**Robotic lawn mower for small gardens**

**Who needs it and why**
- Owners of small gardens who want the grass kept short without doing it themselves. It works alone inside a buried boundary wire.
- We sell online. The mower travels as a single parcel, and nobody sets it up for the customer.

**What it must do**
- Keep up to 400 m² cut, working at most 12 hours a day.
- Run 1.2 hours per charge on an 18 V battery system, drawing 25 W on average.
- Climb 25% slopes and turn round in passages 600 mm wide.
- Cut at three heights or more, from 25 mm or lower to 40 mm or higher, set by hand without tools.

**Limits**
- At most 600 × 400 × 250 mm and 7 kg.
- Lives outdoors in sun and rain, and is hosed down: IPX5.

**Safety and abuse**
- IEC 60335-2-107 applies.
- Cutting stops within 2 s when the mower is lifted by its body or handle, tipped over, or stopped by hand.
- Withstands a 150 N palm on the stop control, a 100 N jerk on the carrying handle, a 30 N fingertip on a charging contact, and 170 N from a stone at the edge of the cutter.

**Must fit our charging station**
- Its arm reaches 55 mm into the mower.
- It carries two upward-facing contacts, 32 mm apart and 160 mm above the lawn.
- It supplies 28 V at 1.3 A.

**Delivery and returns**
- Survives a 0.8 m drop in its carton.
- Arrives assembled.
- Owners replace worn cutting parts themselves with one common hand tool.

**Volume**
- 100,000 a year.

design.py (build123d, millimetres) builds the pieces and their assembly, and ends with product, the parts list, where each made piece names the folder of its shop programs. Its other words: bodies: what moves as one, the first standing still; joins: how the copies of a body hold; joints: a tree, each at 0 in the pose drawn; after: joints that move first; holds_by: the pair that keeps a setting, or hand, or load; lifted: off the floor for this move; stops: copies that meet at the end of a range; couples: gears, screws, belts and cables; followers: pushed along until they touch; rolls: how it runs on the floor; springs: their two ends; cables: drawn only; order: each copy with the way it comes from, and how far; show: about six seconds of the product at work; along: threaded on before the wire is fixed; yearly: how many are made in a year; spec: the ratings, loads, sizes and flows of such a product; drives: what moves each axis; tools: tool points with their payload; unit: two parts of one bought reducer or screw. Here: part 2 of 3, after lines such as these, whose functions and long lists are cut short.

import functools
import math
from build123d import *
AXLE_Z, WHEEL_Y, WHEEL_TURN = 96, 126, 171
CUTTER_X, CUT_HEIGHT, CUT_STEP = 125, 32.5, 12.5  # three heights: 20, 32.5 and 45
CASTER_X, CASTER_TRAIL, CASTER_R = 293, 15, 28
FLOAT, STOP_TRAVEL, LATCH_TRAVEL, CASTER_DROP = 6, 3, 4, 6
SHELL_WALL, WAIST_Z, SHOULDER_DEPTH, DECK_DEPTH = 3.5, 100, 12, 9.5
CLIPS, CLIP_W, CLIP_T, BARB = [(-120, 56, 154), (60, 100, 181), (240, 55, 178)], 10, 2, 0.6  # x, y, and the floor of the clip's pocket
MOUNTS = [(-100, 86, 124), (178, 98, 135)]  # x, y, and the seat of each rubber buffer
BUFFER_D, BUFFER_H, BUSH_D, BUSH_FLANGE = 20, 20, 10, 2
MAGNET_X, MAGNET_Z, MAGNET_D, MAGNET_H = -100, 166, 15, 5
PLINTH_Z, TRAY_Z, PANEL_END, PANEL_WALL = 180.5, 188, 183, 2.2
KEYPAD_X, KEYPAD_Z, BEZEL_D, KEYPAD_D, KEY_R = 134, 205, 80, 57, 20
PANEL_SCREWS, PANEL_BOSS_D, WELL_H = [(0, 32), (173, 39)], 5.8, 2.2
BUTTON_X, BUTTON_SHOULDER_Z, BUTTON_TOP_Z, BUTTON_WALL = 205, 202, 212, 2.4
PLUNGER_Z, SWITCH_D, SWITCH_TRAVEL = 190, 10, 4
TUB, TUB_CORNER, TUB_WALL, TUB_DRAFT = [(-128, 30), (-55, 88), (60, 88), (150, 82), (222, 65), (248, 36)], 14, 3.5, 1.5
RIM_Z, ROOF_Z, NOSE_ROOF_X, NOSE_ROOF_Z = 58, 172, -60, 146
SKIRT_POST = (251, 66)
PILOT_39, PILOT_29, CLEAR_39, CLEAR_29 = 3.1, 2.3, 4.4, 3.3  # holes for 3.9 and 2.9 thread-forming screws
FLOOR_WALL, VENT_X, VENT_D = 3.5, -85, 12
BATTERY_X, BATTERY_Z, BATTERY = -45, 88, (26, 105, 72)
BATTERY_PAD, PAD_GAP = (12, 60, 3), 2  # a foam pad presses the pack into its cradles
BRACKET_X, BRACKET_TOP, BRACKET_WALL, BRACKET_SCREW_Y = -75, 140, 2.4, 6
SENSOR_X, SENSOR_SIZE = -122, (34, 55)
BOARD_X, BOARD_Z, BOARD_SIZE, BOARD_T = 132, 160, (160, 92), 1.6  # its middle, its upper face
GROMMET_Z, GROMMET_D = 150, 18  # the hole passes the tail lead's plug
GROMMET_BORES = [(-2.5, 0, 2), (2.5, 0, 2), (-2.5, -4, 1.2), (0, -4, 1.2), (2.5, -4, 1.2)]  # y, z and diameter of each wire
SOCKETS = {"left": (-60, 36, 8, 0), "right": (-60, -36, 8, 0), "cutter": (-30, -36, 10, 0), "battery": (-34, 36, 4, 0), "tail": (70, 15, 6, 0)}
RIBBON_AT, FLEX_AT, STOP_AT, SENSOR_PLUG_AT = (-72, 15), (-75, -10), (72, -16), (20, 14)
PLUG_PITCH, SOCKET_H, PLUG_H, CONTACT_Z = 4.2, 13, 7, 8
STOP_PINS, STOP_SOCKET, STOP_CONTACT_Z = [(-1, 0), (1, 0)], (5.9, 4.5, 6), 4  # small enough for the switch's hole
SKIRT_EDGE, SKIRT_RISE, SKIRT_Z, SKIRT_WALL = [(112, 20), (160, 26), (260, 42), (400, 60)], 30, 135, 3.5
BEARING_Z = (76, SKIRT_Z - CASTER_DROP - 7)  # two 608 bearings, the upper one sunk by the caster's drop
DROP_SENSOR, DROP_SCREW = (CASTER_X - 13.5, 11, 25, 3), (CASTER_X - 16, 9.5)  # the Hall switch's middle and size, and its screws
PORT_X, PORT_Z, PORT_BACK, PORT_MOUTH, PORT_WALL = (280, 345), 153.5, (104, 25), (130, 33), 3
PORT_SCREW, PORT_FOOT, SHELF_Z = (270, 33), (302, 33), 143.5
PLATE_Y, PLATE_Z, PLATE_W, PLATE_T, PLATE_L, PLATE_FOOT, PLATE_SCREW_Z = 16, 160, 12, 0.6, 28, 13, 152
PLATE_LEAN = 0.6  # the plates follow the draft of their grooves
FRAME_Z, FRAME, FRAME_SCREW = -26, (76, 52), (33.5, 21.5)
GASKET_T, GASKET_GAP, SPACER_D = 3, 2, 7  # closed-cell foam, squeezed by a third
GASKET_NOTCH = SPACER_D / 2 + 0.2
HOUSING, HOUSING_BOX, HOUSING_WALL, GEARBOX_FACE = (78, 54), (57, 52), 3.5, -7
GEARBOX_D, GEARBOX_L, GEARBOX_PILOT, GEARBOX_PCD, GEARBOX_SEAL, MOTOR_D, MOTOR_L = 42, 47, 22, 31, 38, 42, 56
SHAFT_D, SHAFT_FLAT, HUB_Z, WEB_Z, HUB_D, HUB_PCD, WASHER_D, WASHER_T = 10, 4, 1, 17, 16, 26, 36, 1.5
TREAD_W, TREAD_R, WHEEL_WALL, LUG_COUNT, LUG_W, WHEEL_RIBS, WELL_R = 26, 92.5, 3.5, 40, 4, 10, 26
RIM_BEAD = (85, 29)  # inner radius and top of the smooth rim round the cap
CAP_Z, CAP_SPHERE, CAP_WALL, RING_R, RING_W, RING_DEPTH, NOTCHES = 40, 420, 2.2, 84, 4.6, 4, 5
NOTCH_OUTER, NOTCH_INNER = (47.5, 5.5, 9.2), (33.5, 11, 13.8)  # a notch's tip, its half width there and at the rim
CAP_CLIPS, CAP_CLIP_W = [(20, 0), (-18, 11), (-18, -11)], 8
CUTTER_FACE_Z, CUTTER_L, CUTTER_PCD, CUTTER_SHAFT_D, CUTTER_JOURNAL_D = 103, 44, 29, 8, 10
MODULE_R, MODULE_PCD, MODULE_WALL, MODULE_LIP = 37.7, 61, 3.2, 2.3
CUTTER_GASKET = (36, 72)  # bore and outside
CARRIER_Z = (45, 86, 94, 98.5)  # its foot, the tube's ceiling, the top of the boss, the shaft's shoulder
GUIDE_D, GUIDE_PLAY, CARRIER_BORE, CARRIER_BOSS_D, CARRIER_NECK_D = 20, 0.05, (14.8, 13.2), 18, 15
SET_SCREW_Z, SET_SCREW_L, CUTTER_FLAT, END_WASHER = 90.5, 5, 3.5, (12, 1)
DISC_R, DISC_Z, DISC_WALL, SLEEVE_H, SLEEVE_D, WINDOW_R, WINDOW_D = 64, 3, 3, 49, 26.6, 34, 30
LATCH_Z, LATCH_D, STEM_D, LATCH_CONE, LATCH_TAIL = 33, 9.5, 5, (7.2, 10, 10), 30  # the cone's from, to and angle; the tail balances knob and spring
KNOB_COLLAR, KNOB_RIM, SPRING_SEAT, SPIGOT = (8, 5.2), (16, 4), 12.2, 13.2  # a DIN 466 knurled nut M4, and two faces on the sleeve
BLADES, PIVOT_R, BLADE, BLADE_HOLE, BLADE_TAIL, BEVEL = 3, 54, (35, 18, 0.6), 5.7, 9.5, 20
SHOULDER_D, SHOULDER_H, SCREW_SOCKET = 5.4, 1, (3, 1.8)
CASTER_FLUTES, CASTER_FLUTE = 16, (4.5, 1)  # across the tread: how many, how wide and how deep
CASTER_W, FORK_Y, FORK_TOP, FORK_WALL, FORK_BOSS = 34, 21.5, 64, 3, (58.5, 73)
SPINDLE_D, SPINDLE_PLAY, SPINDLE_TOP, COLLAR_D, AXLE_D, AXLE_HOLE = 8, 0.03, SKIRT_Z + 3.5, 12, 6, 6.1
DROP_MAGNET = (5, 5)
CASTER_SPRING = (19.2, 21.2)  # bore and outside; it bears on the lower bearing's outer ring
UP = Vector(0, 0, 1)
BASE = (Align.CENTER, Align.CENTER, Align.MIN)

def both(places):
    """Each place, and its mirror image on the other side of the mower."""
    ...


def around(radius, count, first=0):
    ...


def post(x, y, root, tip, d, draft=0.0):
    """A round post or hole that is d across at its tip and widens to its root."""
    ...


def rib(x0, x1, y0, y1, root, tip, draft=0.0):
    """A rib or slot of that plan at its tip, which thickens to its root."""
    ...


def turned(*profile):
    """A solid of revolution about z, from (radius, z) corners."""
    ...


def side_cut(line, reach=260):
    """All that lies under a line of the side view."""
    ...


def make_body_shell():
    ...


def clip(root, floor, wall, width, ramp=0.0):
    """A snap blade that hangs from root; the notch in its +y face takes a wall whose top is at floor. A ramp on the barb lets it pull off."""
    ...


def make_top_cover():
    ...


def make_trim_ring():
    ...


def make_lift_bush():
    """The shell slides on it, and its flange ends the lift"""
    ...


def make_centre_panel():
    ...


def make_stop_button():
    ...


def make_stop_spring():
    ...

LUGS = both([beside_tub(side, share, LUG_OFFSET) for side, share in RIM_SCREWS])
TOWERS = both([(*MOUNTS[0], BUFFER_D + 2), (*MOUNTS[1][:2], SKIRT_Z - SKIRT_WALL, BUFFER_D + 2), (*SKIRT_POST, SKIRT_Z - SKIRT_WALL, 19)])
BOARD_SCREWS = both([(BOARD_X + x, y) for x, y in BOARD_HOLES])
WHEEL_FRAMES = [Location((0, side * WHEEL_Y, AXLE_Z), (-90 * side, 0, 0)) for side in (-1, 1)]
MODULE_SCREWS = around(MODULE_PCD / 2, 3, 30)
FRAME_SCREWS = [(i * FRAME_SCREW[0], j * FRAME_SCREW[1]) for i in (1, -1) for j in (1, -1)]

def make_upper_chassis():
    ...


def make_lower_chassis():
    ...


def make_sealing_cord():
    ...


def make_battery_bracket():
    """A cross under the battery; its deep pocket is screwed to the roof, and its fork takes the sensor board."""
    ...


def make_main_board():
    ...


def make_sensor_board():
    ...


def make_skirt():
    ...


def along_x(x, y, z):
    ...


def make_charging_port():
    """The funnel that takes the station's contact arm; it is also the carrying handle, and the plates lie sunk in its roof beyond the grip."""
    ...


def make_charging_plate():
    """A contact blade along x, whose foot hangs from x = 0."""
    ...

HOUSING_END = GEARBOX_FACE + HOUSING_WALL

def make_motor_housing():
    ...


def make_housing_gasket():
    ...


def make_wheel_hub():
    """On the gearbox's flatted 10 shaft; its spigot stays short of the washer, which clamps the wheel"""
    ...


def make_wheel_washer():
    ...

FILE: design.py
def cap_height(r, depth=0.0):
    """Height of the wheel's domed face at a radius, or of a face so far under it."""
    return CAP_Z - depth - CAP_SPHERE + math.sqrt(CAP_SPHERE**2 - r * r)


def dome(depth, reach=100):
    with BuildPart() as form:
        with BuildSketch(Plane.XZ):
            with BuildLine():
                arc = ThreePointArc(*[(r, cap_height(r, depth)) for r in (0, reach / 2, reach)])
                Polyline(arc @ 1, (reach, -20), (0, -20), arc @ 0)
            make_face()
        revolve(axis=Axis.Z)
    return form.part


def wheel_form(inset):
    """The wheel as a solid, or the room that lies so far inside it."""
    face, rim = RING_DEPTH + inset, TREAD_R - 0.6 - inset
    well, (bead, top) = WELL_R + inset * 0.9, RIM_BEAD
    flank = [(rim, top - 1.5 - inset), (rim + 0.5, 0)] if inset else [(bead + 1, top), (rim - 2, top - 0.6), (rim, top - 2.6), (rim + 0.6, TREAD_W / 2), (rim, 0)]
    with BuildPart() as form:
        with BuildSketch(Plane.XZ):
            with BuildLine():
                web = ThreePointArc(*[(r, cap_height(r, face)) for r in (well + 1.5, 60, bead + inset * 0.6)])
                Polyline(web @ 1, *flank, (0, 0), (0, WEB_Z + WHEEL_WALL - inset), (well, WEB_Z + WHEEL_WALL - inset), web @ 0)
            make_face()
        revolve(axis=Axis.Z)
    return form.part


def make_drive_wheel():
    middle = TREAD_W / 2
    with BuildPart() as wheel:
        add(wheel_form(0))
        ribs = [Rot(0, 0, 360 * (k + 0.5) / WHEEL_RIBS) * rib(WELL_R, TREAD_R - 2, -0.9, 0.9, CAP_Z, WEB_Z + 1, 0.6) for k in range(WHEEL_RIBS)]
        add(wheel_form(WHEEL_WALL).cut(*ribs), mode=Mode.SUBTRACT)
        # two staggered rows of lugs
        add([Rot(0, 0, 360 * k / LUG_COUNT) * rib(TREAD_R - 1.5, AXLE_Z - 0.15, -LUG_W / 2, LUG_W / 2, middle, (1, TREAD_W - 2.5)[k % 2], 0.7) for k in range(LUG_COUNT)])
        holes = [post(0, 0, WEB_Z - 1, WEB_Z + 4, HUB_D + 0.1)] + [post(x, y, WEB_Z - 1, WEB_Z + 4, CLEAR_39) for x, y in around(HUB_PCD / 2, 3)]
        holes += [rib(x + math.copysign(1, x) * -0.8, x + math.copysign(CLIP_T - BARB + 0.1, x), y - CAP_CLIP_W / 2 - 0.5, y + CAP_CLIP_W / 2 + 0.5, WEB_Z - 1, WEB_Z + 4) for x, y in CAP_CLIPS]
        add(holes, mode=Mode.SUBTRACT)
    return wheel.part


def five_notch(radius, notch, corner, grow=0.0):
    """A prism on the cap's outline: a disc with five round-ended notches."""
    tip, narrow, wide = notch[0] + grow, notch[1] - grow, notch[2] - grow
    centre = notch[0] + notch[1]
    with BuildPart() as prism:
        with BuildSketch(Plane.XY.offset(WEB_Z)) as outline:
            with BuildLine() as slot:
                sides = Polyline((centre, narrow), (RING_R, wide), (RING_R + 9, 0), (RING_R, -wide), (centre, -narrow))
                ThreePointArc(sides @ 1, (tip, 0), sides @ 0)
            notch_face = make_face(mode=Mode.PRIVATE)
            Circle(radius + grow)
            with PolarLocations(0, NOTCHES):
                add(notch_face, mode=Mode.SUBTRACT)
            fillet([v for v in outline.vertices() if math.hypot(v.X, v.Y) > radius + grow - 0.1], corner + grow)
        extrude(amount=CAP_Z)
    return prism.part


def make_cap_ring():
    """The raised five-notch frame; the cap is welded onto its inner flange."""
    outer, inner = functools.partial(five_notch, RING_R, NOTCH_OUTER, 5.5), functools.partial(five_notch, RING_R - RING_W, NOTCH_INNER, 2.5)
    with BuildPart() as frame:
        add((outer() - inner()) & (dome(-0.6) - dome(CAP_WALL)))
        add((outer(-0.5) - inner(-2)) & (dome(CAP_WALL) - dome(RING_DEPTH)))
    return frame.part


def make_wheel_cap():
    with BuildPart() as cap:
        add(five_notch(RING_R - RING_W, NOTCH_INNER, 2.5, -0.2))
        add(dome(0), mode=Mode.INTERSECT)
        add(dome(CAP_WALL), mode=Mode.SUBTRACT)
        add([Location((x + math.copysign(CLIP_T, x), y), -90 if x > 0 else 90) * clip(cap_height(math.hypot(x, y), 1), WEB_Z + WHEEL_WALL, WHEEL_WALL, CAP_CLIP_W - 0.5) for x, y in CAP_CLIPS])
    return cap.part


# ================================================================ cutter
def make_cutter_housing():
    """The cutting module's flange, z = 0 under its gasket; a collar round the carrier keeps grass off the shaft"""
    low = -MODULE_WALL - MODULE_LIP
    with BuildPart() as housing:
        add(turned((8.6, 0), (MODULE_R - 0.5, 0), (MODULE_R, -0.5), (MODULE_R - 0.1, low), (MODULE_R - 2, low), (MODULE_R - 2.1, -MODULE_WALL), (10.8, -MODULE_WALL), (10.7, low), (8.7, low)))
        # two lands, and a collar round each screw, bear on the motor and the chassis, and leave the gasket its recess
        add([sleeve(17.2, 24, 0, GASKET_GAP), sleeve(CUTTER_GASKET[1] + 0.2, 2 * MODULE_R - 1, 0, GASKET_GAP)])
        add([post(x, y, 0, GASKET_GAP, 6.4) for x, y in around(CUTTER_PCD / 2, 3)] + [post(x, y, 0, GASKET_GAP, SPACER_D) for x, y in MODULE_SCREWS])
        add([Rot(0, 0, 60 + 120 * k) * rib(10, MODULE_R - 1, -0.9, 0.9, -1, low + 0.5, 1) for k in range(3)])
        add([post(x, y, GASKET_GAP, low, 3.4) for x, y in around(CUTTER_PCD / 2, 3)] + [post(x, y, GASKET_GAP, low, CLEAR_39) for x, y in MODULE_SCREWS], mode=Mode.SUBTRACT)
    return housing.part


def make_cutter_gasket():
    """Seals the motor's face and the chassis' seat round it"""
    with BuildPart() as gasket:
        Cylinder(CUTTER_GASKET[1] / 2, GASKET_T, align=BASE)
        add([post(0, 0, 0, GASKET_T, CUTTER_GASKET[0])] + [post(x, y, 0, GASKET_T, 2 * GASKET_NOTCH) for x, y in MODULE_SCREWS], mode=Mode.SUBTRACT)
    return gasket.part


def along_y(x, y, z):
    return Location((x, y, z), (-90, 0, 0))


LATCH_SEATS = [CUT_HEIGHT + LATCH_Z + k * CUT_STEP for k in (-1, 0, 1)]
KNOB_Y = SPIGOT + LATCH_TRAVEL  # how far the knob's collar stands from the axis
LATCH_SPRING = KNOB_Y + KNOB_COLLAR[1] - SPRING_SEAT
WINDOWS, BLADE_PIVOTS = around(WINDOW_R, BLADES, 30), around(PIVOT_R, BLADES, 90)


def carrier_form(guide_d):
    """The carrier before its holes are drilled: a tube with a slot through both walls, and a cone seat for each cutting height."""
    (foot, ceiling, boss, top), (start, end, angle) = CARRIER_Z, LATCH_CONE
    with BuildPart() as form:
        add(turned((0, ceiling), (CARRIER_BORE[1] / 2, ceiling), (CARRIER_BORE[0] / 2, foot), (guide_d / 2, foot), (guide_d / 2, ceiling - 1 - (guide_d - GUIDE_D) / 2), (CARRIER_BOSS_D / 2, ceiling), (CARRIER_BOSS_D / 2, boss - 0.5), (CARRIER_NECK_D / 2, boss), (CARRIER_NECK_D / 2, top), (0, top)))
        fillet(form.edges().filter_by(GeomType.CIRCLE).sort_by(SortBy.RADIUS)[0], 0.5)
        for side in (1, -1):
            with BuildSketch(Plane((0, 4 * side, LATCH_SEATS[1]), x_dir=(0, 0, 1), z_dir=(0, side, 0))):
                SlotCenterToCenter(2 * CUT_STEP, STEM_D + 0.2)
            extrude(amount=8, taper=-2, mode=Mode.SUBTRACT)
        seat = lambda y: LATCH_D - 2 * (end - y) * math.tan(math.radians(angle))
        add([along_y(0, 0, z) * post(0, 0, end + 2, start - 3, seat(start - 3), angle) for z in LATCH_SEATS], mode=Mode.SUBTRACT)
    return form.part


def make_disc_carrier():
    """An end screw clamps it against the shaft's shoulder and a set screw on the flat drives it; the disc slides on its turned tube"""
    _, ceiling, _, top = CARRIER_Z
    with BuildPart() as carrier:
        add(carrier_form(GUIDE_D - GUIDE_PLAY))
        chamfer(carrier.faces().sort_by(Axis.Z)[0].outer_wire().edges(), 0.8)
        add([post(0, 0, ceiling, top, CUTTER_SHAFT_D), along_x(0, 0, SET_SCREW_Z) * post(0, 0, 0, CARRIER_BOSS_D, 4)], mode=Mode.SUBTRACT)
    return carrier.part


def disc_form():
    """The disc before its sleeve is bored; z = 0 is the blades' underside."""
    top = DISC_Z + DISC_WALL
    with BuildPart() as disc:
        add(turned((0, DISC_Z), (DISC_R - 3, DISC_Z), (DISC_R - 2.4, SHOULDER_H + 1), (DISC_R, SHOULDER_H + 1), (DISC_R - 0.06, top - 1), (DISC_R - 1.2, top), (0, top)))
        add([post(x, y, SHOULDER_H, top + 4, 10.5, 1) for x, y in BLADE_PIVOTS] + [post(0, 0, top, SLEEVE_H, SLEEVE_D, 0.52)])
        add([Rot(0, 0, 90 + 120 * k) * rib(SLEEVE_D / 2 - 1, PIVOT_R - 3, y - 0.9, y + 0.9, top - 1, top + 3.5, 1) for k in range(BLADES) for y in (-3, 3)])
        # a finger reaches the knob through a window, clear of the blades' swing, and a driver the module's screws
        add([post(x, y, DISC_Z, top, WINDOW_D, 3) for x, y in WINDOWS] + [post(x, y, 0, SHOULDER_H + 7.5, 5) for x, y in BLADE_PIVOTS], mode=Mode.SUBTRACT)
        # the pin's two guides, and the spring's seat round a spigot that stops the knob
        holes = [post(0, 0, 0, SLEEVE_D, LATCH_D + 0.2), post(0, 0, 0, -SLEEVE_D, STEM_D + 0.2), sleeve(KNOB_COLLAR[0], 12, -SLEEVE_D, -SPRING_SEAT), post(0, 0, -SPIGOT, -SLEEVE_D, 10)]
        add([along_y(0, 0, LATCH_Z) * hole for hole in holes], mode=Mode.SUBTRACT)
    return disc.part


def make_cutting_disc():
    """The sleeve is reamed to slide on the carrier without rocking."""
    with BuildPart() as disc:
        add(disc_form())
        add(post(0, 0, DISC_Z, SLEEVE_H, GUIDE_D), mode=Mode.SUBTRACT)
    return disc.part


def latch_profile():
    """(radius, z) of the push pin, from its tail to its M4 end; z = 0 lies on the cutter's axis."""
    (start, end, angle), r, relief, tip = LATCH_CONE, LATCH_D / 2, -KNOB_Y - 1.1, -KNOB_Y - 8.5
    small = r - (end - start) * math.tan(math.radians(angle))
    return [(0, LATCH_TAIL), (r - 0.5, LATCH_TAIL), (r, LATCH_TAIL - 0.5), (r, end), (small, start), (STEM_D / 2, start), (STEM_D / 2, -KNOB_Y), (1.55, -KNOB_Y), (1.55, relief), (2, relief), (2, tip + 0.4), (1.6, tip), (0, tip)]


def make_height_pin():
    """The spring draws its cone into a seat, which takes up the play; pushed in, its stem slides along the slot"""
    with BuildPart() as pin:
        add(turned(*latch_profile()))
    return pin.part


def make_height_spring():
    with BuildPart() as spring:
        add(turned((4.6, 0), (5.5, 0), (5.5, LATCH_SPRING), (4.6, LATCH_SPRING)))
    return spring.part


def make_blade():
    length, width, thick = BLADE
    with BuildPart() as blade:
        with BuildSketch():
            with Locations((length / 2 - BLADE_TAIL, 0)):
                RectangleRounded(length, width, 0.6)
            Circle(BLADE_HOLE / 2, mode=Mode.SUBTRACT)
        extrude(amount=thick)
        # both long edges cut, since the disc turns either way
        with BuildSketch(Plane.YZ):
            for side in (1, -1):
                corners = [(side * width / 2, 0), (side * width / 2, thick), (side * (width / 2 - thick / math.tan(math.radians(BEVEL))), thick)]
                Polygon(*corners[::side], align=None)
        extrude(amount=length, both=True, mode=Mode.SUBTRACT)
    return blade.part


def blade_screw_profile():
    """An M4 shoulder screw; z = 0 is the face that the blade lies on."""
    neck, thread, tip = 1.55, SHOULDER_H + 1.1, SHOULDER_H + 6
    return [(0, -2.4), (3.6, -2.4), (4.5, -1.5), (4.5, 0), (SHOULDER_D / 2, 0), (SHOULDER_D / 2, SHOULDER_H), (neck, SHOULDER_H), (neck, thread), (2, thread), (2, tip - 0.4), (1.6, tip), (0, tip)]


def make_blade_screw():
    profile = blade_screw_profile()
    with BuildPart() as screw:
        add(turned(*profile))
        with BuildSketch(Plane.XY.offset(profile[0][1])):
            RegularPolygon(SCREW_SOCKET[0] / 2, 6, major_radius=False)
        extrude(amount=SCREW_SOCKET[1], mode=Mode.SUBTRACT)
    return screw.part


# ================================================================ caster
def fork_form(inset):
    with BuildPart() as form:
        with BuildSketch(Plane.XY.offset(10 - inset)):
            with Locations((7, 0)):
                RectangleRounded(42 - 2 * inset, 2 * (FORK_Y - inset) + 0.8, 6 - inset)
        extrude(amount=FORK_TOP - 10, taper=1)
        fillet(form.edges().group_by(Axis.Z)[-1], 4 - inset)
    return form.part


def under_fork():
    return side_cut([(-60, FORK_TOP - 7), (-9, FORK_TOP - 7), (CASTER_TRAIL - 8, CASTER_R - 3), (CASTER_TRAIL - 4, CASTER_R - 8), (CASTER_TRAIL + 3, CASTER_R - 8), (CASTER_TRAIL + 6.5, CASTER_R - 3), (CASTER_TRAIL + 9, FORK_TOP - 6), (80, FORK_TOP - 6)], 80)


def make_caster_fork():
    low, high = FORK_BOSS
    with BuildPart() as fork:
        add(fork_form(0))
        add([fork_form(FORK_WALL), under_fork()], mode=Mode.SUBTRACT)
        add([post(0, 0, FORK_TOP - 1, high, 14, 1), post(0, 0, FORK_TOP - 1, low, 14, 1)])
        # four ribs centre the spring
        add([Rot(0, 0, 90 * k) * rib(6, CASTER_SPRING[0] / 2 - 0.3, -0.8, 0.8, FORK_TOP - 1, FORK_TOP + 3, 0.6) for k in range(4)])
        add([post(0, 0, end, (low + high) / 2, SPINDLE_D - 0.1, 0.52) for end in FORK_BOSS] + [along_y(CASTER_TRAIL, 0, CASTER_R) * post(0, 0, -30, 30, AXLE_HOLE)], mode=Mode.SUBTRACT)
    return fork.part


def caster_form(radius):
    half, rim = CASTER_W / 2, CASTER_R - CASTER_FLUTE[1] - 3.2
    with BuildPart() as form:
        with BuildSketch(Plane.XZ):
            with BuildLine():
                tread = ThreePointArc((radius, 0), (radius - 0.45, half / 2), (radius - 1.4, half - 1))
                Polyline(tread @ 1, (rim + 0.2, half - 1), (rim, 1.3), (6.3, 1.3), (6, half + 1), (AXLE_D / 2 + 0.3, half + 1), (AXLE_D / 2 + 0.1, 0), tread @ 0)
            make_face()
            mirror(about=Plane.XZ)
        revolve(axis=Axis.Z)
    return form.part


def make_caster_wheel():
    width, depth = CASTER_FLUTE
    with BuildPart() as wheel:
        add(caster_form(CASTER_R))
        flutes = [Rot(0, 0, 360 * (k + 0.5) / CASTER_FLUTES) * rib(CASTER_R - 4, CASTER_R + 1, -width / 2, width / 2, side * CASTER_W / 2, 0, 0.6) for k in range(CASTER_FLUTES) for side in (1, -1)]
        add(flutes, mode=Mode.SUBTRACT)
        add(caster_form(CASTER_R - depth))
    return wheel.part


def spindle_profile():
    r, slide, low, groove = SPINDLE_D / 2, (SPINDLE_D - SPINDLE_PLAY) / 2, BEARING_Z[0], SKIRT_Z
    return [(0, FORK_BOSS[0] + 1), (r - 0.6, FORK_BOSS[0] + 1), (r, FORK_BOSS[0] + 2), (r, FORK_BOSS[1]), (COLLAR_D / 2, FORK_BOSS[1]), (COLLAR_D / 2, low), (slide, low), (slide, groove), (3.5, groove), (3.5, groove + 0.95), (slide, groove + 0.95), (slide, SPINDLE_TOP - 0.5), (r - 0.5, SPINDLE_TOP), (0, SPINDLE_TOP)]


def make_caster_spindle():
    """It slides in its bearings, and takes its magnet away from the Hall switch when the tail is lifted."""
    r, floor = DROP_MAGNET[0] / 2 + 0.05, SPINDLE_TOP - DROP_MAGNET[1]
    with BuildPart() as spindle:
        add(turned(*spindle_profile()))
        add(turned((0, floor - r * math.tan(math.radians(31))), (r, floor), (r, SPINDLE_TOP), (0, SPINDLE_TOP)), mode=Mode.SUBTRACT)
    return spindle.part


def make_caster_spring():
    """1 mm wire, 6.4 working turns, 30 long when free: it pushes the caster down with 3 N on the lawn and 2 N after the drop."""
    (bore, outside), length = CASTER_SPRING, BEARING_Z[0] - FORK_TOP
    with BuildPart() as spring:
        add(turned((bore / 2, 0), (outside / 2, 0), (outside / 2, length), (bore / 2, length)))
    return spring.part


AXLE_END = FORK_Y + 0.3


def axle_profile():
    r, end = AXLE_D / 2 - 0.03, AXLE_END
    return [(0, -end - 2), (4.5, -end - 2), (5, -end - 1.5), (5, -end), (r, -end), (r, end), (2.5, end), (2.5, end + 0.75), (r, end + 0.75), (r, end + 2.5), (r - 0.5, end + 3), (0, end + 3)]


def make_caster_axle():
    with BuildPart() as axle:
        add(turned(*axle_profile()))
    return axle.part


# ================================================================ bought units
def motor_can(face, length, way, shaft=6):
    """A brushless motor's can, from its mounting face at z = face toward way, with the room for its rotor."""
    r, bore, z = MOTOR_D / 2, shaft / 2 + 0.05, lambda depth: face + way * depth
    with BuildPart() as can:
        add(turned((bore, z(0)), (r, z(0)), (r, z(length * 0.62)), (r - 0.4, z(length * 0.62 + 0.5)), (r - 0.4, z(length - 1)), (r - 1.4, z(length)), (9, z(length)), (8.5, z(length + 4)), (bore, z(length + 4)), (bore, z(length - 6)), (10.5, z(length - 6)), (10.5, z(8)), (bore, z(8))))
    return can.part


def make_wheel_motor():
    return motor_can(GEARBOX_FACE - GEARBOX_L, MOTOR_L, -1)


def make_wheel_rotor():
    face = GEARBOX_FACE - GEARBOX_L
    with BuildPart() as rotor:
        add([post(0, 0, face - MOTOR_L - 3, face + 11, 6), post(0, 0, face - MOTOR_L + 6.2, face - 8.2, 20)])
    return rotor.part


def make_wheel_gearbox():
    back, r = GEARBOX_FACE - GEARBOX_L, GEARBOX_D / 2
    with BuildPart() as case:
        add(turned((3.05, back), (r, back), (r, GEARBOX_FACE - 0.3), (r - 0.3, GEARBOX_FACE), (GEARBOX_PILOT / 2, GEARBOX_FACE), (GEARBOX_PILOT / 2, GEARBOX_FACE + 2.4), (GEARBOX_PILOT / 2 - 0.5, GEARBOX_FACE + 3), (SHAFT_D / 2 + 0.05, GEARBOX_FACE + 3), (SHAFT_D / 2 + 0.05, back + 28), (16.5, back + 28), (16.5, back + 4), (3.05, back + 4)))
        add([post(x, y, GEARBOX_FACE, GEARBOX_FACE - 9, 4) for x, y in around(GEARBOX_PCD / 2, 3)], mode=Mode.SUBTRACT)
    return case.part


def make_gearbox_shaft():
    """The planet carrier, and its output shaft with a flat and an M5 hole."""
    back, end = GEARBOX_FACE - GEARBOX_L, WEB_Z + WHEEL_WALL
    with BuildPart() as shaft:
        add(turned((3.3, back + 4.2), (16, back + 4.2), (16, back + 27.8), (SHAFT_D / 2, back + 27.8), (SHAFT_D / 2, end - 0.5), (SHAFT_D / 2 - 0.5, end), (2.5, end), (2.5, end - 14), (0, end - 14), (0, back + 12), (3.3, back + 12)))
        add(rib(-9, -SHAFT_FLAT, -9, 9, HUB_Z - 0.5, end + 1), mode=Mode.SUBTRACT)
    return shaft.part


def make_cutter_motor():
    bore = CUTTER_JOURNAL_D / 2 + 0.05
    with BuildPart() as motor:
        add([motor_can(0, CUTTER_L, 1, CUTTER_JOURNAL_D), turned((bore, 0), (8.5, 0), (8.5, -3), (8, -3.5), (bore, -3.5))])
        add([post(x, y, 0, 7, 3) for x, y in around(CUTTER_PCD / 2, 3)], mode=Mode.SUBTRACT)
    return motor.part


CUTTER_TIP = CARRIER_Z[1] + 0.5 - CUTTER_FACE_Z


def make_cutter_rotor():
    """Its shaft has a shoulder, a flat that is closed at both ends, and an M4 hole."""
    shoulder, flat, r = CARRIER_Z[-1] - CUTTER_FACE_Z, SET_SCREW_Z - CUTTER_FACE_Z, CUTTER_SHAFT_D / 2
    with BuildPart() as rotor:
        add([turned((0, CUTTER_TIP), (r - 0.5, CUTTER_TIP), (r, CUTTER_TIP + 0.5), (r, shoulder), (0, shoulder)), post(0, 0, shoulder, CUTTER_L + 3, CUTTER_JOURNAL_D), post(0, 0, 8.2, CUTTER_L - 6.2, 20)])
        add([rib(CUTTER_FLAT, r + 1, -r, r, flat - 2.5, flat + 2.5), post(0, 0, CUTTER_TIP, CUTTER_TIP + 11, 4)], mode=Mode.SUBTRACT)
    return rotor.part


def make_end_screw():
    """An M4 x 10 pan head screw with a captive washer."""
    across, thick = END_WASHER
    with BuildPart() as screw:
        add([Pos(0, 0, thick) * machine_screw(4, 10), post(0, 0, 0, thick, across)])
    return screw.part


def make_height_knob():
    (collar, low), (rim, high) = KNOB_COLLAR, KNOB_RIM
    with BuildPart() as knob:
        add(turned((2, 0), (collar / 2, 0), (collar / 2, low), (rim / 2, low), (rim / 2, low + high), (2, low + high)))
    return knob.part


def make_drop_sensor():
    middle, *size = DROP_SENSOR
    with BuildPart() as sensor:
        Box(*size, align=BASE)
        fillet(sensor.edges().filter_by(Axis.Z), 2)
        add([post(x - middle, y, 0, size[2], 3.1) for x, y in both([DROP_SCREW])], mode=Mode.SUBTRACT)
    return sensor.part


def make_battery():
    with BuildPart() as pack:
        Box(*BATTERY, align=BASE)
        fillet(pack.edges(), 3)
        add(rib(BATTERY[0] / 2 - 7, BATTERY[0], -11, 11, BATTERY[2] - 20, BATTERY[2] + 1), mode=Mode.SUBTRACT)
        add(rib(BATTERY[0] / 2 - 8, BATTERY[0] / 2 - 1, -8, 8, BATTERY[2] - 16, BATTERY[2] - 4))
    return pack.part


def make_battery_pad():
    with BuildPart() as pad:
        Box(*BATTERY_PAD, align=BASE)
    return pad.part


def make_keypad():
    with BuildPart() as keypad:
        Cylinder(KEYPAD_D / 2, 0.7, align=BASE)
        add([post(x, y, 0.6, 1.1, 9, 55) for x, y in around(KEY_R, 4)] + [post(0, 0, 0.6, 1.1, 17, 55)] + [post(x, y, 0.6, 0.9, 2) for x, y in around(12.3, 4)])
    return keypad.part


def make_stop_switch():
    with BuildPart() as switch:
        add(turned((0, -12), (4.5, -12), (4.9, -7), (5.35, -TUB_WALL), (5, -TUB_WALL), (5, 0), (6.8, 0), (6.8, 2), (4, 2), (4, 4), (2.55, 4), (2.55, -1 - SWITCH_TRAVEL), (0, -1 - SWITCH_TRAVEL)))
    return switch.part


def make_switch_plunger():
    with BuildPart() as plunger:
        add(post(0, 0, -1, PLUNGER_Z - PLINTH_Z, 5))
    return plunger.part


def make_buffer():
    with BuildPart() as buffer:
        Cylinder(BUFFER_D / 2, BUFFER_H, align=BASE)
        add([post(0, 0, 0, 7, 4), post(0, 0, BUFFER_H, BUFFER_H - 7, 4)], mode=Mode.SUBTRACT)
    return buffer.part


def make_vent_filter():
    with BuildPart() as vent:
        with BuildSketch():
            RegularPolygon(9, 6, major_radius=False)
        extrude(amount=-5)
        add(turned((0, 0), (VENT_D / 2, 0), (VENT_D / 2, 9.2), (VENT_D / 2 - 0.8, 10), (0, 10)))
    return vent.part


def make_vent_nut():
    with BuildPart() as nut:
        with BuildSketch():
            RegularPolygon(8.5, 6, major_radius=False)
            Circle(VENT_D / 2, mode=Mode.SUBTRACT)
        extrude(amount=5)
    return nut.part


def o_ring(bore, cord):
    with BuildPart() as seal:
        Torus((bore + cord) / 2, cord / 2)
    return seal.part


def make_grommet():
    r = GROMMET_D / 2
    with BuildPart() as grommet:
        add(turned((0, -TUB_WALL - 1.8), (r - 0.2, -TUB_WALL - 1.8), (r + 1.6, -TUB_WALL), (r + 0.9, -TUB_WALL), (r + 0.9, 0), (r + 3, 0), (r + 3, 2), (0, 2)))
        add([post(-z, y, -6, 3, d) for y, z, d in GROMMET_BORES], mode=Mode.SUBTRACT)
    return grommet.part


def socket(ways):
    """An upright two-row header at 4.2 pitch, with a key in one corner and a catch for the plug's latch."""
    length = ways / 2 * PLUG_PITCH + 1.2
    with BuildPart() as body:
        Box(length, 9.6, SOCKET_H, align=BASE)
        add(rib(-1.7, 1.7, 4.7, 5.35, SOCKET_H - 3.5, SOCKET_H - 1.5))
        add([plug_nose(length)] + [post(x, y, 0, 3, 2.4) for x, y in cavities(ways)], mode=Mode.SUBTRACT)
    return body.part


def plug_nose(length):
    with BuildPart() as nose:
        with BuildSketch(Plane.XY.offset(3)) as plan:
            Rectangle(length - 1.6, 8)
            chamfer(plan.vertices().sort_by_distance((length, 8))[0], 1.5)
        extrude(amount=SOCKET_H - 3)
    return nose.part


def cavities(ways):
    return [((k - (ways - 2) / 4) * PLUG_PITCH, row * PLUG_PITCH / 2) for row in (1, -1) for k in range(ways // 2)]


def plug(ways):
    length = ways / 2 * PLUG_PITCH + 1.2
    with BuildPart() as body:
        add([plug_nose(length), rib(-length / 2, length / 2, -4.8, 4.8, SOCKET_H, SOCKET_H + PLUG_H)])
        # the latch: its root, its lever and its hook
        add([rib(-1.7, 1.7, y, 6.6, SOCKET_H + low, SOCKET_H + high) for y, low, high in ((4.7, 1, 3), (5.4, -5, PLUG_H), (4.9, -5, -3.6))])
        add([post(x, y, 0, SOCKET_H + PLUG_H, 2.4) for x, y in cavities(ways)], mode=Mode.SUBTRACT)
    return body.part


def stop_plug_nose():
    length, width, height = STOP_SOCKET
    key, bead = rib(-1.5, 1.5, 1, 1.7, 1.5, height), rib(-1.2, 1.2, 1.85 - width, 0, 2.5, 3.5)
    return rib(0.5 - length / 2, length / 2 - 0.5, 2.2 - width, 1.2, 1.5, height) + [key, bead]


def make_stop_socket():
    """An upright header of two ways at 2.0 pitch, with a slot for the plug's key and a recess for its bead."""
    length, width, height = STOP_SOCKET
    with BuildPart() as body:
        add(rib(-length / 2, length / 2, 1.7 - width, 1.7, 0, height))
        add([stop_plug_nose()] + [post(x, y, 0, 2, 1.3) for x, y in STOP_PINS], mode=Mode.SUBTRACT)
    return body.part


def make_stop_plug():
    length, width, height = STOP_SOCKET
    with BuildPart() as body:
        add([stop_plug_nose(), rib(-length / 2, length / 2, 1.7 - width, 1.7, height, height + 2)])
        add([post(x, y, 0, height + 2, 1.3) for x, y in STOP_PINS], mode=Mode.SUBTRACT)
    return body.part


RIBBON_PINS = both([(x, 2.54) for x in (-1.27, 1.27)]) + [(-1.27, 0), (1.27, 0)]


def make_ribbon_socket():
    with BuildPart() as body:
        Box(9, 15.2, 9, align=BASE)
        add([rib(-3.2, 3.2, -6.4, 6.4, 2.5, 9), rib(-5, 0, -2, 2, 2.5, 9)] + [post(x, y, 0, 3, 1.2) for x, y in RIBBON_PINS], mode=Mode.SUBTRACT)
    return body.part


def make_ribbon_plug():
    with BuildPart() as body:
        add([rib(-3.22, 3.22, -6.3, 6.3, 2.5, 13), rib(-4.2, 0, -1.8, 1.8, 2.5, 9)])
        add([post(x, y, 0, 13, 1.2) for x, y in RIBBON_PINS], mode=Mode.SUBTRACT)
    return body.part


def make_flex_socket():
    with BuildPart() as body:
        Box(6, 19, 3, align=BASE)
        add(rib(-4, 1, -7, 7, 0.9, 2.1), mode=Mode.SUBTRACT)
    return body.part


def pan_screw(d, length, head, height, point):
    with BuildPart() as screw:
        add(turned((0, -length), (point[0] / 2, -length), (d / 2, point[1] - length), (d / 2, 0), (head / 2, 0), (head / 2, height * 0.5), (head * 0.33, height), (0, height)))
        add([rib(-a, a, -b, b, height + 1, height * 0.45) for a, b in ((head * 0.25, d / 10), (d / 10, head * 0.25))], mode=Mode.SUBTRACT)
    return screw.part


def tapping_screw(d, length):
    return pan_screw(d, length, 1.9 * d, 0.83 * d, (0.2 * d, 0.8 * d))


def machine_screw(d, length):
    return pan_screw(d, length, *{3: (5.6, 2.4), 4: (8, 3.1), 5: (9.5, 3.7)}[d], (0.77 * d, 0.12 * d))


def make_set_screw():
    with BuildPart() as screw:
        add(turned((0, -SET_SCREW_L), (1.55, -SET_SCREW_L), (2, 0.5 - SET_SCREW_L), (2, 0), (0, 0)))
        with BuildSketch():
            RegularPolygon(1, 6, major_radius=False)
        extrude(amount=-2, mode=Mode.SUBTRACT)
    return screw.part


def e_clip(groove, outside, thick):
    with BuildPart() as clip_ring:
        add(turned((groove / 2, 0), (outside / 2, 0), (outside / 2, thick), (groove / 2, thick)))
        add(rib(0, outside, -groove * 0.42, groove * 0.42, -1, 1), mode=Mode.SUBTRACT)
    return clip_ring.part


def sleeve(bore, outside, start, end):
    with BuildPart() as tube:
        add(turned((bore / 2, start), (outside / 2, start), (outside / 2, end), (bore / 2, end)))
    return tube.part


def make_outer_ring():
    """A 608 bearing's outer ring with its two seals."""
    with BuildPart() as bearing:
        add(turned((6.3, 0.3), (9.5, 0.3), (9.5, 0), (11, 0), (11, 7), (9.5, 7), (9.5, 6.7), (6.3, 6.7)))
    return bearing.part


def magnet(d, height):
    with BuildPart() as disc:
        Cylinder(d / 2, height, align=BASE)
        chamfer(disc.edges().filter_by(GeomType.CIRCLE), 0.2)
    return disc.part


# ================================================================ assembly
FLIP = Rot(180, 0, 0)
WHEELS = [frame * Rot(0, 0, WHEEL_TURN) for frame in WHEEL_FRAMES]
SPINDLE, MODULE, DISC, CASTER = Pos(CUTTER_X), Pos(CUTTER_X, 0, CUTTER_FACE_Z - GASKET_GAP), Pos(CUTTER_X, 0, CUT_HEIGHT), Pos(CASTER_X)
PIVOTS = [DISC * Location((x, y), math.degrees(math.atan2(y, x))) for x, y in BLADE_PIVOTS]
MAIN_BOARD = Pos(BOARD_X, 0, BOARD_Z) * FLIP  # its parts hang down
SENSOR_BOARD = Location((SENSOR_X, BOARD_T / 2, BATTERY_Z), (90, 0, 0))
HEADERS = {name: MAIN_BOARD * Location((x, y, BOARD_T), turn) for name, (x, y, _, turn) in SOCKETS.items()}
STOP_HEADER = MAIN_BOARD * Pos(*STOP_AT, BOARD_T)
RIBBON_ENDS = [MAIN_BOARD * Pos(*RIBBON_AT, BOARD_T), SENSOR_BOARD * Pos(*SENSOR_PLUG_AT, BOARD_T)]
BUSHES = [Pos(x, y, z + BUFFER_H) for x, y, z in both(MOUNTS)]
REAR_WALL_X = TUB[-1][0] - (GROMMET_Z - RIM_Z) * math.tan(math.radians(TUB_DRAFT))

if __name__ == "__main__":
    screw_39x13, screw_39x16, screw_29x9, screw_29x13 = tapping_screw(3.9, 13), tapping_screw(3.9, 16), tapping_screw(2.9, 9.5), tapping_screw(2.9, 13)
    screw_m3x10, screw_m4x8, screw_m4x10, screw_m4x12, screw_m4x16, screw_m5x12 = (machine_screw(*size) for size in ((3, 10), (4, 8), (4, 10), (4, 12), (4, 16), (5, 12)))

    housing, gasket, motor, rotor, gearbox, shaft = make_motor_housing(), make_housing_gasket(), make_wheel_motor(), make_wheel_rotor(), make_wheel_gearbox(), make_gearbox_shaft()
    hub, wheel, washer, cap_ring, cap = make_wheel_hub(), make_drive_wheel(), make_wheel_washer(), make_cap_ring(), make_wheel_cap()
    blade, blade_screw, insert, buffer, bush, plate = make_blade(), make_blade_screw(), sleeve(4, 5, -6, 0), make_buffer(), make_lift_bush(), make_charging_plate()
    outer_ring, inner_ring, ribbon_socket, ribbon_plug = make_outer_ring(), sleeve(8, 12.5, 0, 7), make_ribbon_socket(), make_ribbon_plug()
    panel_seal, gearbox_seal = o_ring(5.5, 1.5), o_ring(GEARBOX_SEAL, 1.5)
    sockets, plugs = ({ways: make(ways) for ways in (4, 6, 8, 10)} for make in (socket, plug))
    assembly = Compound(children=[
        Location() * make_upper_chassis(),  # Upper chassis-1
        Location() * make_lower_chassis(),  # Lower chassis-1
        Location() * make_sealing_cord(),  # Sealing cord-1
        Pos(VENT_X, 0, RIM_Z - FLOOR_WALL) * make_vent_filter(),  # Vent filter-1
        Pos(VENT_X, 0, RIM_Z - FLOOR_WALL + 0.6) * o_ring(VENT_D, 1.5),  # Vent seal-1
        Pos(VENT_X, 0, RIM_Z) * make_vent_nut(),  # Vent nut-1
        *[Pos(x, y, RIM_Z - 3) * FLIP * screw_39x16 for x, y in LUGS],  # Chassis screw
        Location() * make_centre_panel(),  # Centre panel-1
        *[Pos(x, y, PLINTH_Z - TUB_WALL) * FLIP * screw_29x13 for x, y in both(PANEL_SCREWS)],  # Panel screw
        *[Pos(x, y, PLINTH_Z + 0.75) * panel_seal for x, y in both(PANEL_SCREWS)],  # Panel seal
        Pos(KEYPAD_X, 0, KEYPAD_Z - 0.6) * make_keypad(),  # Keypad-1
        Location() * make_stop_button(),  # Stop button-1
        Pos(BUTTON_X, 0, PLINTH_Z) * make_stop_spring(),  # Stop spring-1
        Pos(BUTTON_X, 0, PLINTH_Z) * make_stop_switch(),  # Stop switch-1
        Pos(BUTTON_X, 0, PLINTH_Z - 0.4) * o_ring(SWITCH_D, 1),  # Switch seal-1
        Pos(BUTTON_X, 0, PLINTH_Z) * make_switch_plunger(),  # Switch plunger-1
        Pos(BATTERY_X, 0, BATTERY_Z + PAD_GAP) * make_battery(),  # Battery-1
        Pos(BATTERY_X, 0, BATTERY_Z) * make_battery_pad(),  # Battery pad-1
        Location() * make_battery_bracket(),  # Battery bracket-1
        *[Pos(x, y, BRACKET_TOP - BRACKET_WALL) * FLIP * screw_39x13 for x, y in both([(BRACKET_X, BRACKET_SCREW_Y)])],  # Bracket screw
        SENSOR_BOARD * make_sensor_board(),  # Sensor board-1
        MAIN_BOARD * make_main_board(),  # Main board-1
        *[Pos(x, y, BOARD_Z - BOARD_T) * FLIP * screw_29x9 for x, y in BOARD_SCREWS],  # Board screw
        *[HEADERS[name] * sockets[8] for name in ("left", "right")],  # Wheel socket
        *[HEADERS[name] * plugs[8] for name in ("left", "right")],  # Wheel plug
        HEADERS["cutter"] * sockets[10],  # Cutter socket-1
        HEADERS["cutter"] * plugs[10],  # Cutter plug-1
        HEADERS["battery"] * sockets[4],  # Battery socket-1
        HEADERS["battery"] * plugs[4],  # Battery plug-1
        HEADERS["tail"] * sockets[6],  # Tail socket-1
        HEADERS["tail"] * plugs[6],  # Tail plug-1
        STOP_HEADER * make_stop_socket(),  # Two-way socket-1
        STOP_HEADER * make_stop_plug(),  # Two-way plug-1
        *[place * ribbon_socket for place in RIBBON_ENDS],  # Ribbon socket
        *[place * ribbon_plug for place in RIBBON_ENDS],  # Ribbon plug
        MAIN_BOARD * Pos(*FLEX_AT, BOARD_T) * make_flex_socket(),  # Flex socket-1
        Location((REAR_WALL_X, 0, GROMMET_Z), (0, 90 - TUB_DRAFT, 0)) * make_grommet(),  # Grommet-1
        *[frame * Pos(0, 0, FRAME_Z + (GASKET_GAP - GASKET_T) / 2) * gasket for frame in WHEEL_FRAMES],  # Housing gasket
        *[frame * housing for frame in WHEEL_FRAMES],  # Motor housing
        *[frame * Pos(x, y, FRAME_Z + GASKET_GAP + HOUSING_WALL) * screw_39x16 for frame in WHEEL_FRAMES for x, y in FRAME_SCREWS],  # Housing screw
        *[frame * motor for frame in WHEEL_FRAMES],  # Wheel motor
        *[frame * rotor for frame in WHEEL_FRAMES],  # Wheel rotor
        *[frame * gearbox for frame in WHEEL_FRAMES],  # Wheel gearbox
        *[frame * Pos(0, 0, GEARBOX_FACE + 0.6) * gearbox_seal for frame in WHEEL_FRAMES],  # Gearbox seal
        *[frame * Pos(x, y, HOUSING_END) * screw_m4x10 for frame in WHEEL_FRAMES for x, y in around(GEARBOX_PCD / 2, 3)],  # Gearbox screw
        *[place * shaft for place in WHEELS],  # Gearbox shaft
        *[place * hub for place in WHEELS],  # Wheel hub
        *[place * wheel for place in WHEELS],  # Drive wheel
        *[place * Pos(0, 0, WEB_Z + WHEEL_WALL) * washer for place in WHEELS],  # Wheel washer
        *[place * Pos(x, y, WEB_Z + WHEEL_WALL + WASHER_T) * screw_39x16 for place in WHEELS for x, y in around(HUB_PCD / 2, 3)],  # Wheel screw
        *[place * Pos(0, 0, WEB_Z + WHEEL_WALL + WASHER_T) * screw_m5x12 for place in WHEELS],  # Shaft screw
        *[place * cap_ring for place in WHEELS],  # Cap ring
        *[place * cap for place in WHEELS],  # Wheel cap
        MODULE * Pos(0, 0, (GASKET_GAP - GASKET_T) / 2) * make_cutter_gasket(),  # Cutter gasket-1
        SPINDLE * Pos(0, 0, CUTTER_FACE_Z) * make_cutter_motor(),  # Cutter motor-1
        SPINDLE * Pos(0, 0, CUTTER_FACE_Z) * make_cutter_rotor(),  # Cutter rotor-1
        MODULE * make_cutter_housing(),  # Cutter housing-1
        *[MODULE * Pos(x, y, -MODULE_WALL) * FLIP * screw_m3x10 for x, y in around(CUTTER_PCD / 2, 3)],  # Cutter screw
        *[MODULE * Pos(x, y, -MODULE_WALL) * FLIP * screw_39x16 for x, y in MODULE_SCREWS],  # Module screw
        SPINDLE * make_disc_carrier(),  # Disc carrier-1
        SPINDLE * Pos(0, 0, CARRIER_Z[1]) * FLIP * make_end_screw(),  # Carrier screw-1
        along_x(CUTTER_X + CUTTER_FLAT + SET_SCREW_L, 0, SET_SCREW_Z) * make_set_screw(),  # Set screw-1
        DISC * make_cutting_disc(),  # Cutting disc-1
        DISC * along_y(0, 0, LATCH_Z) * make_height_pin(),  # Height pin-1
        DISC * along_y(0, -SPRING_SEAT - LATCH_SPRING, LATCH_Z) * make_height_spring(),  # Height spring-1
        DISC * along_y(0, -KNOB_Y, LATCH_Z) * FLIP * make_height_knob(),  # Height knob-1
        *[place * Pos(0, 0, SHOULDER_H) * FLIP * insert for place in PIVOTS],  # Blade insert
        *[place * blade for place in PIVOTS],  # Blade
        *[place * blade_screw for place in PIVOTS],  # Blade screw
        Location() * make_skirt(),  # Skirt-1
        *[Pos(x, y, SKIRT_Z) * screw_39x16 for x, y in both([SKIRT_POST])],  # Skirt screw
        *[CASTER * Pos(0, 0, z) * outer_ring for z in BEARING_Z],  # Bearing outer ring
        *[CASTER * Pos(0, 0, z) * inner_ring for z in BEARING_Z],  # Bearing inner ring
        CASTER * make_caster_spindle(),  # Caster spindle-1
        CASTER * Pos(0, 0, SKIRT_Z) * e_clip(7, 14, 0.9),  # Spindle clip-1
        CASTER * Pos(0, 0, SPINDLE_TOP - DROP_MAGNET[1]) * magnet(*DROP_MAGNET),  # Drop magnet-1
        Pos(DROP_SENSOR[0], 0, SKIRT_Z) * make_drop_sensor(),  # Drop sensor-1
        *[Pos(x, y, SKIRT_Z + DROP_SENSOR[3]) * screw_29x9 for x, y in both([DROP_SCREW])],  # Sensor screw
        CASTER * make_caster_fork(),  # Caster fork-1
        CASTER * Pos(0, 0, FORK_TOP) * make_caster_spring(),  # Caster spring-1
        CASTER * along_y(CASTER_TRAIL, 0, CASTER_R) * make_caster_wheel(),  # Caster wheel-1
        CASTER * along_y(CASTER_TRAIL, 0, CASTER_R) * make_caster_axle(),  # Caster axle-1
        CASTER * along_y(CASTER_TRAIL, AXLE_END + 0.03, CASTER_R) * e_clip(5, 11, 0.7),  # Axle clip-1
        Location() * make_charging_port(),  # Charging port-1
        *[Pos(x, y, SHELF_Z + 3) * screw_39x13 for x, y in both([PORT_SCREW])],  # Port screw
        *[Pos(x, y, SKIRT_Z - SKIRT_WALL) * FLIP * screw_29x9 for x, y in both([PORT_FOOT])],  # Handle screw
        *[Location((PORT_X[0], y, PLATE_Z), (0, -PLATE_LEAN, 0)) * plate for y in (-PLATE_Y, PLATE_Y)],  # Charging plate
        *[along_x(PORT_X[0] - PLATE_T, y, PLATE_SCREW_Z) * FLIP * screw_29x9 for y in (-PLATE_Y, PLATE_Y)],  # Terminal screw
        *[Pos(x, y, z) * buffer for x, y, z in both(MOUNTS)],  # Rubber buffer
        *[Pos(x, y, top - TUB_WALL) * FLIP * screw_m4x8 for x, y, top, _ in TOWERS[:2]],  # Front buffer screw
        *[Pos(x, y, top - TUB_WALL) * FLIP * screw_m4x12 for x, y, top, _ in TOWERS[2:4]],  # Rear buffer screw
        *[place * bush for place in BUSHES],  # Lift bush
        *[place * Pos(0, 0, SHELL_WALL + FLOAT + BUSH_FLANGE) * screw_m4x16 for place in BUSHES],  # Bush screw
        Location() * make_body_shell(),  # Body shell-1
        Pos(MAGNET_X, 0, MAGNET_Z) * magnet(MAGNET_D, MAGNET_H),  # Lift magnet-1
        Location() * make_top_cover(),  # Top cover-1
        Location() * make_trim_ring(),  # Trim ring-1
    ])


# ================================================================ product
def made(name, material, finish, **more):
    return {name: {"folder": name.lower().replace(" ", "_"), "material": material, "finish": finish, **more}}


def bought(name, what, finish=None, grams=None, **more):
    return {name: {"bought": what, **({"finish": finish} if finish else {}), **({"grams": grams} if grams else {}), **more}}


def tapped(d, pitch, places, start, end):
    return [{"male": False, "d": d, "pitch": pitch, "from": [x, y, start], "to": [x, y, end]} for x, y in places]


def copies(name, count, first=1):
    return [f"{name}-{k}" for k in range(first, first + count)]


def one(*names, number=1):
    return [f"{name}-{number}" for name in names]


def put(names, way=None, travel=60, **more):
    names = [names] if isinstance(names, str) else names
    return {"put": names, **({"from": way, "travel": travel} if way else {}), **more}


def point(place, *at):
    return [round(v, 2) for v in (place * Pos(*at)).position]


def cable(d, colour, *through):
    """A lead on the chassis, through (point, direction) pairs."""
    return {"d": d, "finish": colour, "through": [["chassis", list(at), list(way)] for at, way in through]}


BLACK, DARK, LIGHT, TURQUOISE, WHITE = "#18181a plastic", "#45474b plastic", "#a9acb0 plastic", "#12aed6 plastic", "#ece8dc plastic"
GEARMOTOR = "brushless motor 42 mm, 18 V 15 W with Hall sensors, with planetary gearbox 80:1 and sealed 10 mm shaft on two ball bearings"
CUTTER_MOTOR = "brushless motor 42 mm, 18 V 30 W 2900 rpm with Hall sensors, two sealed ball bearings and a shouldered 8 mm shaft of quenched and tempered steel 42CrMo4"
STOP_SWITCH = "sealed snap-in push switch IP67 for a 10 mm hole, break contact 24 V 0.1 A that opens at 0.8 mm, 4 mm travel"
BEARING = "sealed stainless ball bearing 608-2RS, 8 x 22 x 7"
ABOVE, BELOW, AHEAD, BEHIND, LEFT, RIGHT = [0, 0, 1], [0, 0, -1], [-1, 0, 0], [1, 0, 0], [0, -1, 0], [0, 1, 0]
SIDES = [(1, "left", LEFT), (2, "right", RIGHT)]
LATCH_AT = CUT_HEIGHT + LATCH_Z
BOARD_SOCKETS = copies("Wheel socket", 2) + one("Cutter socket", "Battery socket", "Tail socket", "Two-way socket", "Ribbon socket", "Flex socket")
MOTOR_WIRES = ("#2a3fb0", "#e8e8e8", "#e8c81e", "#151515", "#e07818", "#7a4a22", "#8a8d92", "#c0281e")


def into_plug(name, k):
    """The last stretch of a wire, up its cavity to its crimp contact."""
    x, y = cavities(SOCKETS[name][2])[k]
    return [(point(HEADERS[name], x, y, z), ABOVE) for z in (SOCKET_H + PLUG_H + 1, CONTACT_Z)]


def header_pin(place, at, d, contact=CONTACT_Z):
    way = [round(v) for v in (place * Pos(0, 0, -1)).position - place.position]
    return cable(d, "nickel", *[(point(place, *at, z), way) for z in (contact, 0)])


def loom(name, d, colours, *through):
    """One wire for each colour, each to its own way of a plug; they run as a bundle through (point, direction) pairs."""
    sections = [(Location(Plane(at, x_dir=Vector(way).cross(UP), z_dir=way)), way) for at, way in through]
    lanes = [(x * d / PLUG_PITCH, y * d / PLUG_PITCH, 0) for x, y in cavities(SOCKETS[name][2])]
    return [cable(d, f"{colour} plastic", *[(point(place, *lanes[k]), way) for place, way in sections], *into_plug(name, k)) for k, colour in enumerate(colours)]


def wheel_loom(side, name):
    return loom(name, 1.4, MOTOR_WIRES, ((MOTOR_D / 2 - 0.4, side * 23, AXLE_Z), BEHIND), ((40, side * 42, 100), (0.5, side * 0.8, 0.2)), ((64, side * 50, 112), (0.6, -side * 0.5, 0.6)))


def tail_lead(k, colour, *outside):
    """A wire of the tail's loom, from the port or the Hall switch through its bore in the grommet."""
    y, z, d = GROMMET_BORES[k]
    through = [((REAR_WALL_X + x, y, GROMMET_Z + z), AHEAD) for x in (4, -8)]
    return cable(d, f"{colour} plastic", *outside, *through, ((220, y - 9, GROMMET_Z - 20 + z), (-0.6, -0.3, -0.7)), *into_plug("tail", k))


def charge_lead(k, colour):
    """Its loop lets the port be lifted off and turned, so that a driver reaches the terminal."""
    side = 1 if k else -1
    return tail_lead(k, colour, ((PORT_X[0] - 3, side * PLATE_Y, PLATE_SCREW_Z), AHEAD), ((268, side * 28, 161), (0, side, 0.3)), ((268, side * 50, 162), (0, side, 0)), ((260, side * 58, 161), AHEAD),
                     ((252, side * 50, 160), (0, -side, 0)), ((258, side * 14, 154), (0.1, -side, -0.3)))


def drop_lead(k, colour):
    middle, length, _, height = DROP_SENSOR
    return tail_lead(k, colour, ((middle - length / 2, GROMMET_BORES[k][0], SKIRT_Z + height / 2), AHEAD))


def stop_lead(k):
    y = 4 * k - 2
    ends = [(point(STOP_HEADER, *STOP_PINS[k], z), ABOVE) for z in (STOP_SOCKET[2] + 3, STOP_CONTACT_Z)]
    return cable(1.2, "black plastic", ((BUTTON_X + 1, y, PLINTH_Z - 12), BELOW), ((BUTTON_X + 7, y + 1, BOARD_Z + 3), BEHIND), ((BUTTON_X + 15, y + 8, BOARD_Z - 10), BELOW), ((212, y + 14, 138), AHEAD), *ends)


def drive_steps(k, way):
    inward = [-v for v in way]
    return [
        {"group": f"drive {k}", "steps": [put(f"Motor housing-{k}"), put(f"Housing gasket-{k}", inward, 20), put(f"Gearbox seal-{k}", inward, 30),
                                          put(one("Wheel gearbox", "Wheel motor", "Wheel rotor", "Gearbox shaft", number=k), inward, 60), put(copies("Gearbox screw", 3, 3 * k - 2), way, 20)]},
        put(f"@drive {k}", way, 120), put(copies("Housing screw", 4, 4 * k - 3), way, 40)]


def wheel_steps(k, way):
    return [
        put(f"Wheel hub-{k}", way), put(f"Drive wheel-{k}", way), put(f"Wheel washer-{k}", way, 40), put([f"Shaft screw-{k}", *copies("Wheel screw", 3, 3 * k - 2)], way, 40),
        {"group": f"cap {k}", "steps": [put(f"Cap ring-{k}"), put(f"Wheel cap-{k}", way, 40)]}, put(f"@cap {k}", way, 40)]


product = {
    "name": "Robotic lawn mower",
    "yearly": 100000,
    "pieces": {
        **made("Body shell", "PP", DARK), **made("Top cover", "ASA", LIGHT), **made("Trim ring", "ASA", TURQUOISE), **made("Lift bush", "acetal (POM)", BLACK),
        **made("Centre panel", "ASA", "#0a0a0e plastic"), **made("Stop button", "ASA", "#f2571e plastic"), **made("Stop spring", "stainless steel 304", "stainless steel"),
        **made("Upper chassis", "ASA", BLACK), **made("Lower chassis", "ASA", BLACK), **made("Battery bracket", "ABS", BLACK), **made("Skirt", "PP", "#232426 plastic"),
        **made("Charging port", "ASA", "#2e3033 plastic"), **made("Charging plate", "phosphor bronze", "nickel"),
        **made("Main board", "FR4", "#1c7a3c plastic"), **made("Sensor board", "FR4", "#1c7a3c plastic"),
        **made("Motor housing", "PA6-GF30", BLACK), **made("Housing gasket", "foam", "black rubber"), **made("Wheel hub", "PA6-GF30", BLACK), **made("Wheel washer", "stainless steel 304", "stainless steel"),
        **made("Drive wheel", "PP", BLACK), **made("Cap ring", "ASA", "#22c3dc plastic"), **made("Wheel cap", "ASA", "#222326 plastic"),
        **made("Cutter housing", "PA6-GF30", BLACK), **made("Cutter gasket", "foam", "black rubber"), **made("Disc carrier", "aluminium A380", "aluminium"), **made("Cutting disc", "PA6-GF30", BLACK),
        **made("Height pin", "stainless steel 304", "stainless steel"), **made("Height spring", "stainless steel 304", "stainless steel"),
        **made("Blade", "stainless steel 420", "stainless steel"), **made("Blade screw", "bolt steel 23MnB4", "zinc steel"),
        **made("Caster fork", "PA6-GF30", BLACK), **made("Caster wheel", "PP", BLACK), **made("Caster spindle", "stainless steel 304", "stainless steel"), **made("Caster axle", "stainless steel 304", "stainless steel"), **made("Caster spring", "stainless steel 304", "stainless steel"),
        **bought("Wheel motor", GEARMOTOR, "zinc steel", 280), **bought("Wheel rotor", GEARMOTOR, "steel", 80),
        **bought("Wheel gearbox", GEARMOTOR, BLACK, 120, threads=tapped(4, 0.7, around(GEARBOX_PCD / 2, 3), GEARBOX_FACE, GEARBOX_FACE - 9)),
        **bought("Gearbox shaft", GEARMOTOR, "steel", 110, threads=tapped(5, 0.8, [(0, 0)], WEB_Z + WHEEL_WALL, WEB_Z + WHEEL_WALL - 14)),
        **bought("Cutter motor", CUTTER_MOTOR, "zinc steel", 240, threads=tapped(3, 0.5, around(CUTTER_PCD / 2, 3), 0, 7)),
        **bought("Cutter rotor", CUTTER_MOTOR, "steel", 85, threads=tapped(4, 0.7, [(0, 0)], CUTTER_TIP, CUTTER_TIP + 11)),
        **bought("Carrier screw", "pan head screw M4 x 10 with captive washer 12 x 1", "stainless steel", 2.5, threads=[{"male": True, "d": 4, "pitch": 0.7, "from": [0, 0, 0], "to": [0, 0, END_WASHER[1] - 10]}]),
        **bought("Drop sensor", "sealed flange-mount Hall switch IP67, 3.3 V, on at 5 mT, with three leads", BLACK, 2),
        **bought("Battery", "lithium-ion battery pack 18 V 2.1 Ah, five 18650 cells with protection board and thermistor", "#0c0c0e plastic", 300),
        **bought("Battery pad", "self-adhesive foam EPDM tape 12 x 3, 60 long", "dark grey rubber", 0.3, material="foam"),
        **bought("Keypad", "membrane keypad 57 mm, five keys and four LEDs, self-adhesive, with flex tail", "#55585f plastic", 5, material="PET"),
        **bought("Stop switch", STOP_SWITCH, BLACK, 4), **bought("Switch plunger", STOP_SWITCH, "red plastic", 1),
        **bought("Sealing cord", "foam EPDM sealing cord 4 mm, ends bonded", "dark grey rubber", 7, material="foam"),
        **bought("Vent filter", "screw-in membrane vent M12 x 1.5, IP67", "light grey plastic", 2, threads=[{"male": True, "d": VENT_D, "pitch": 1.5, "from": [0, 0, 0], "to": [0, 0, 10]}]),
        **bought("Vent nut", "polyamide lock nut M12 x 1.5", "light grey plastic", 1, threads=tapped(VENT_D, 1.5, [(0, 0)], 0, 5)),
        **bought("Grommet", "five-hole rubber sealing grommet for an 18 mm hole, threaded on the tail's loom", "black rubber", 2.5, material="rubber EPDM"),
        **bought("Rubber buffer", "rubber buffer 20 x 20, M4 female both ends", "black rubber", 14, material="rubber NR", threads=tapped(4, 0.7, [(0, 0)], 0, 7) + tapped(4, 0.7, [(0, 0)], BUFFER_H, BUFFER_H - 7)),
        **{name: piece for kind, ways in (("Wheel", 8), ("Cutter", 10), ("Battery", 4), ("Tail", 6)) for name, piece in {
            **bought(f"{kind} socket", f"upright pin header, {ways} ways at 4.2 pitch, 9 A", WHITE, ways / 2), **bought(f"{kind} plug", f"latching crimp plug, {ways} ways at 4.2 pitch, 9 A", WHITE, ways / 2)}.items()},
        **bought("Two-way socket", "upright pin header, 2 ways at 2.0 pitch, 2 A", WHITE, 0.2), **bought("Two-way plug", "keyed crimp plug, 2 ways at 2.0 pitch, 2 A", WHITE, 0.2),
        **bought("Ribbon socket", "shrouded IDC header, 6 ways", BLACK, 1), **bought("Ribbon plug", "IDC plug, 6 ways", "grey plastic", 1), **bought("Flex socket", "flex cable connector, 12 ways at 1.0 pitch", BLACK, 1),
        **bought("Lift magnet", "MAGNET 15x5"), **bought("Drop magnet", "MAGNET 5x5"), **bought("Bearing outer ring", BEARING, "steel", 8), **bought("Bearing inner ring", BEARING, "steel", 4), **bought("Blade insert", "INSERT M4x6"),
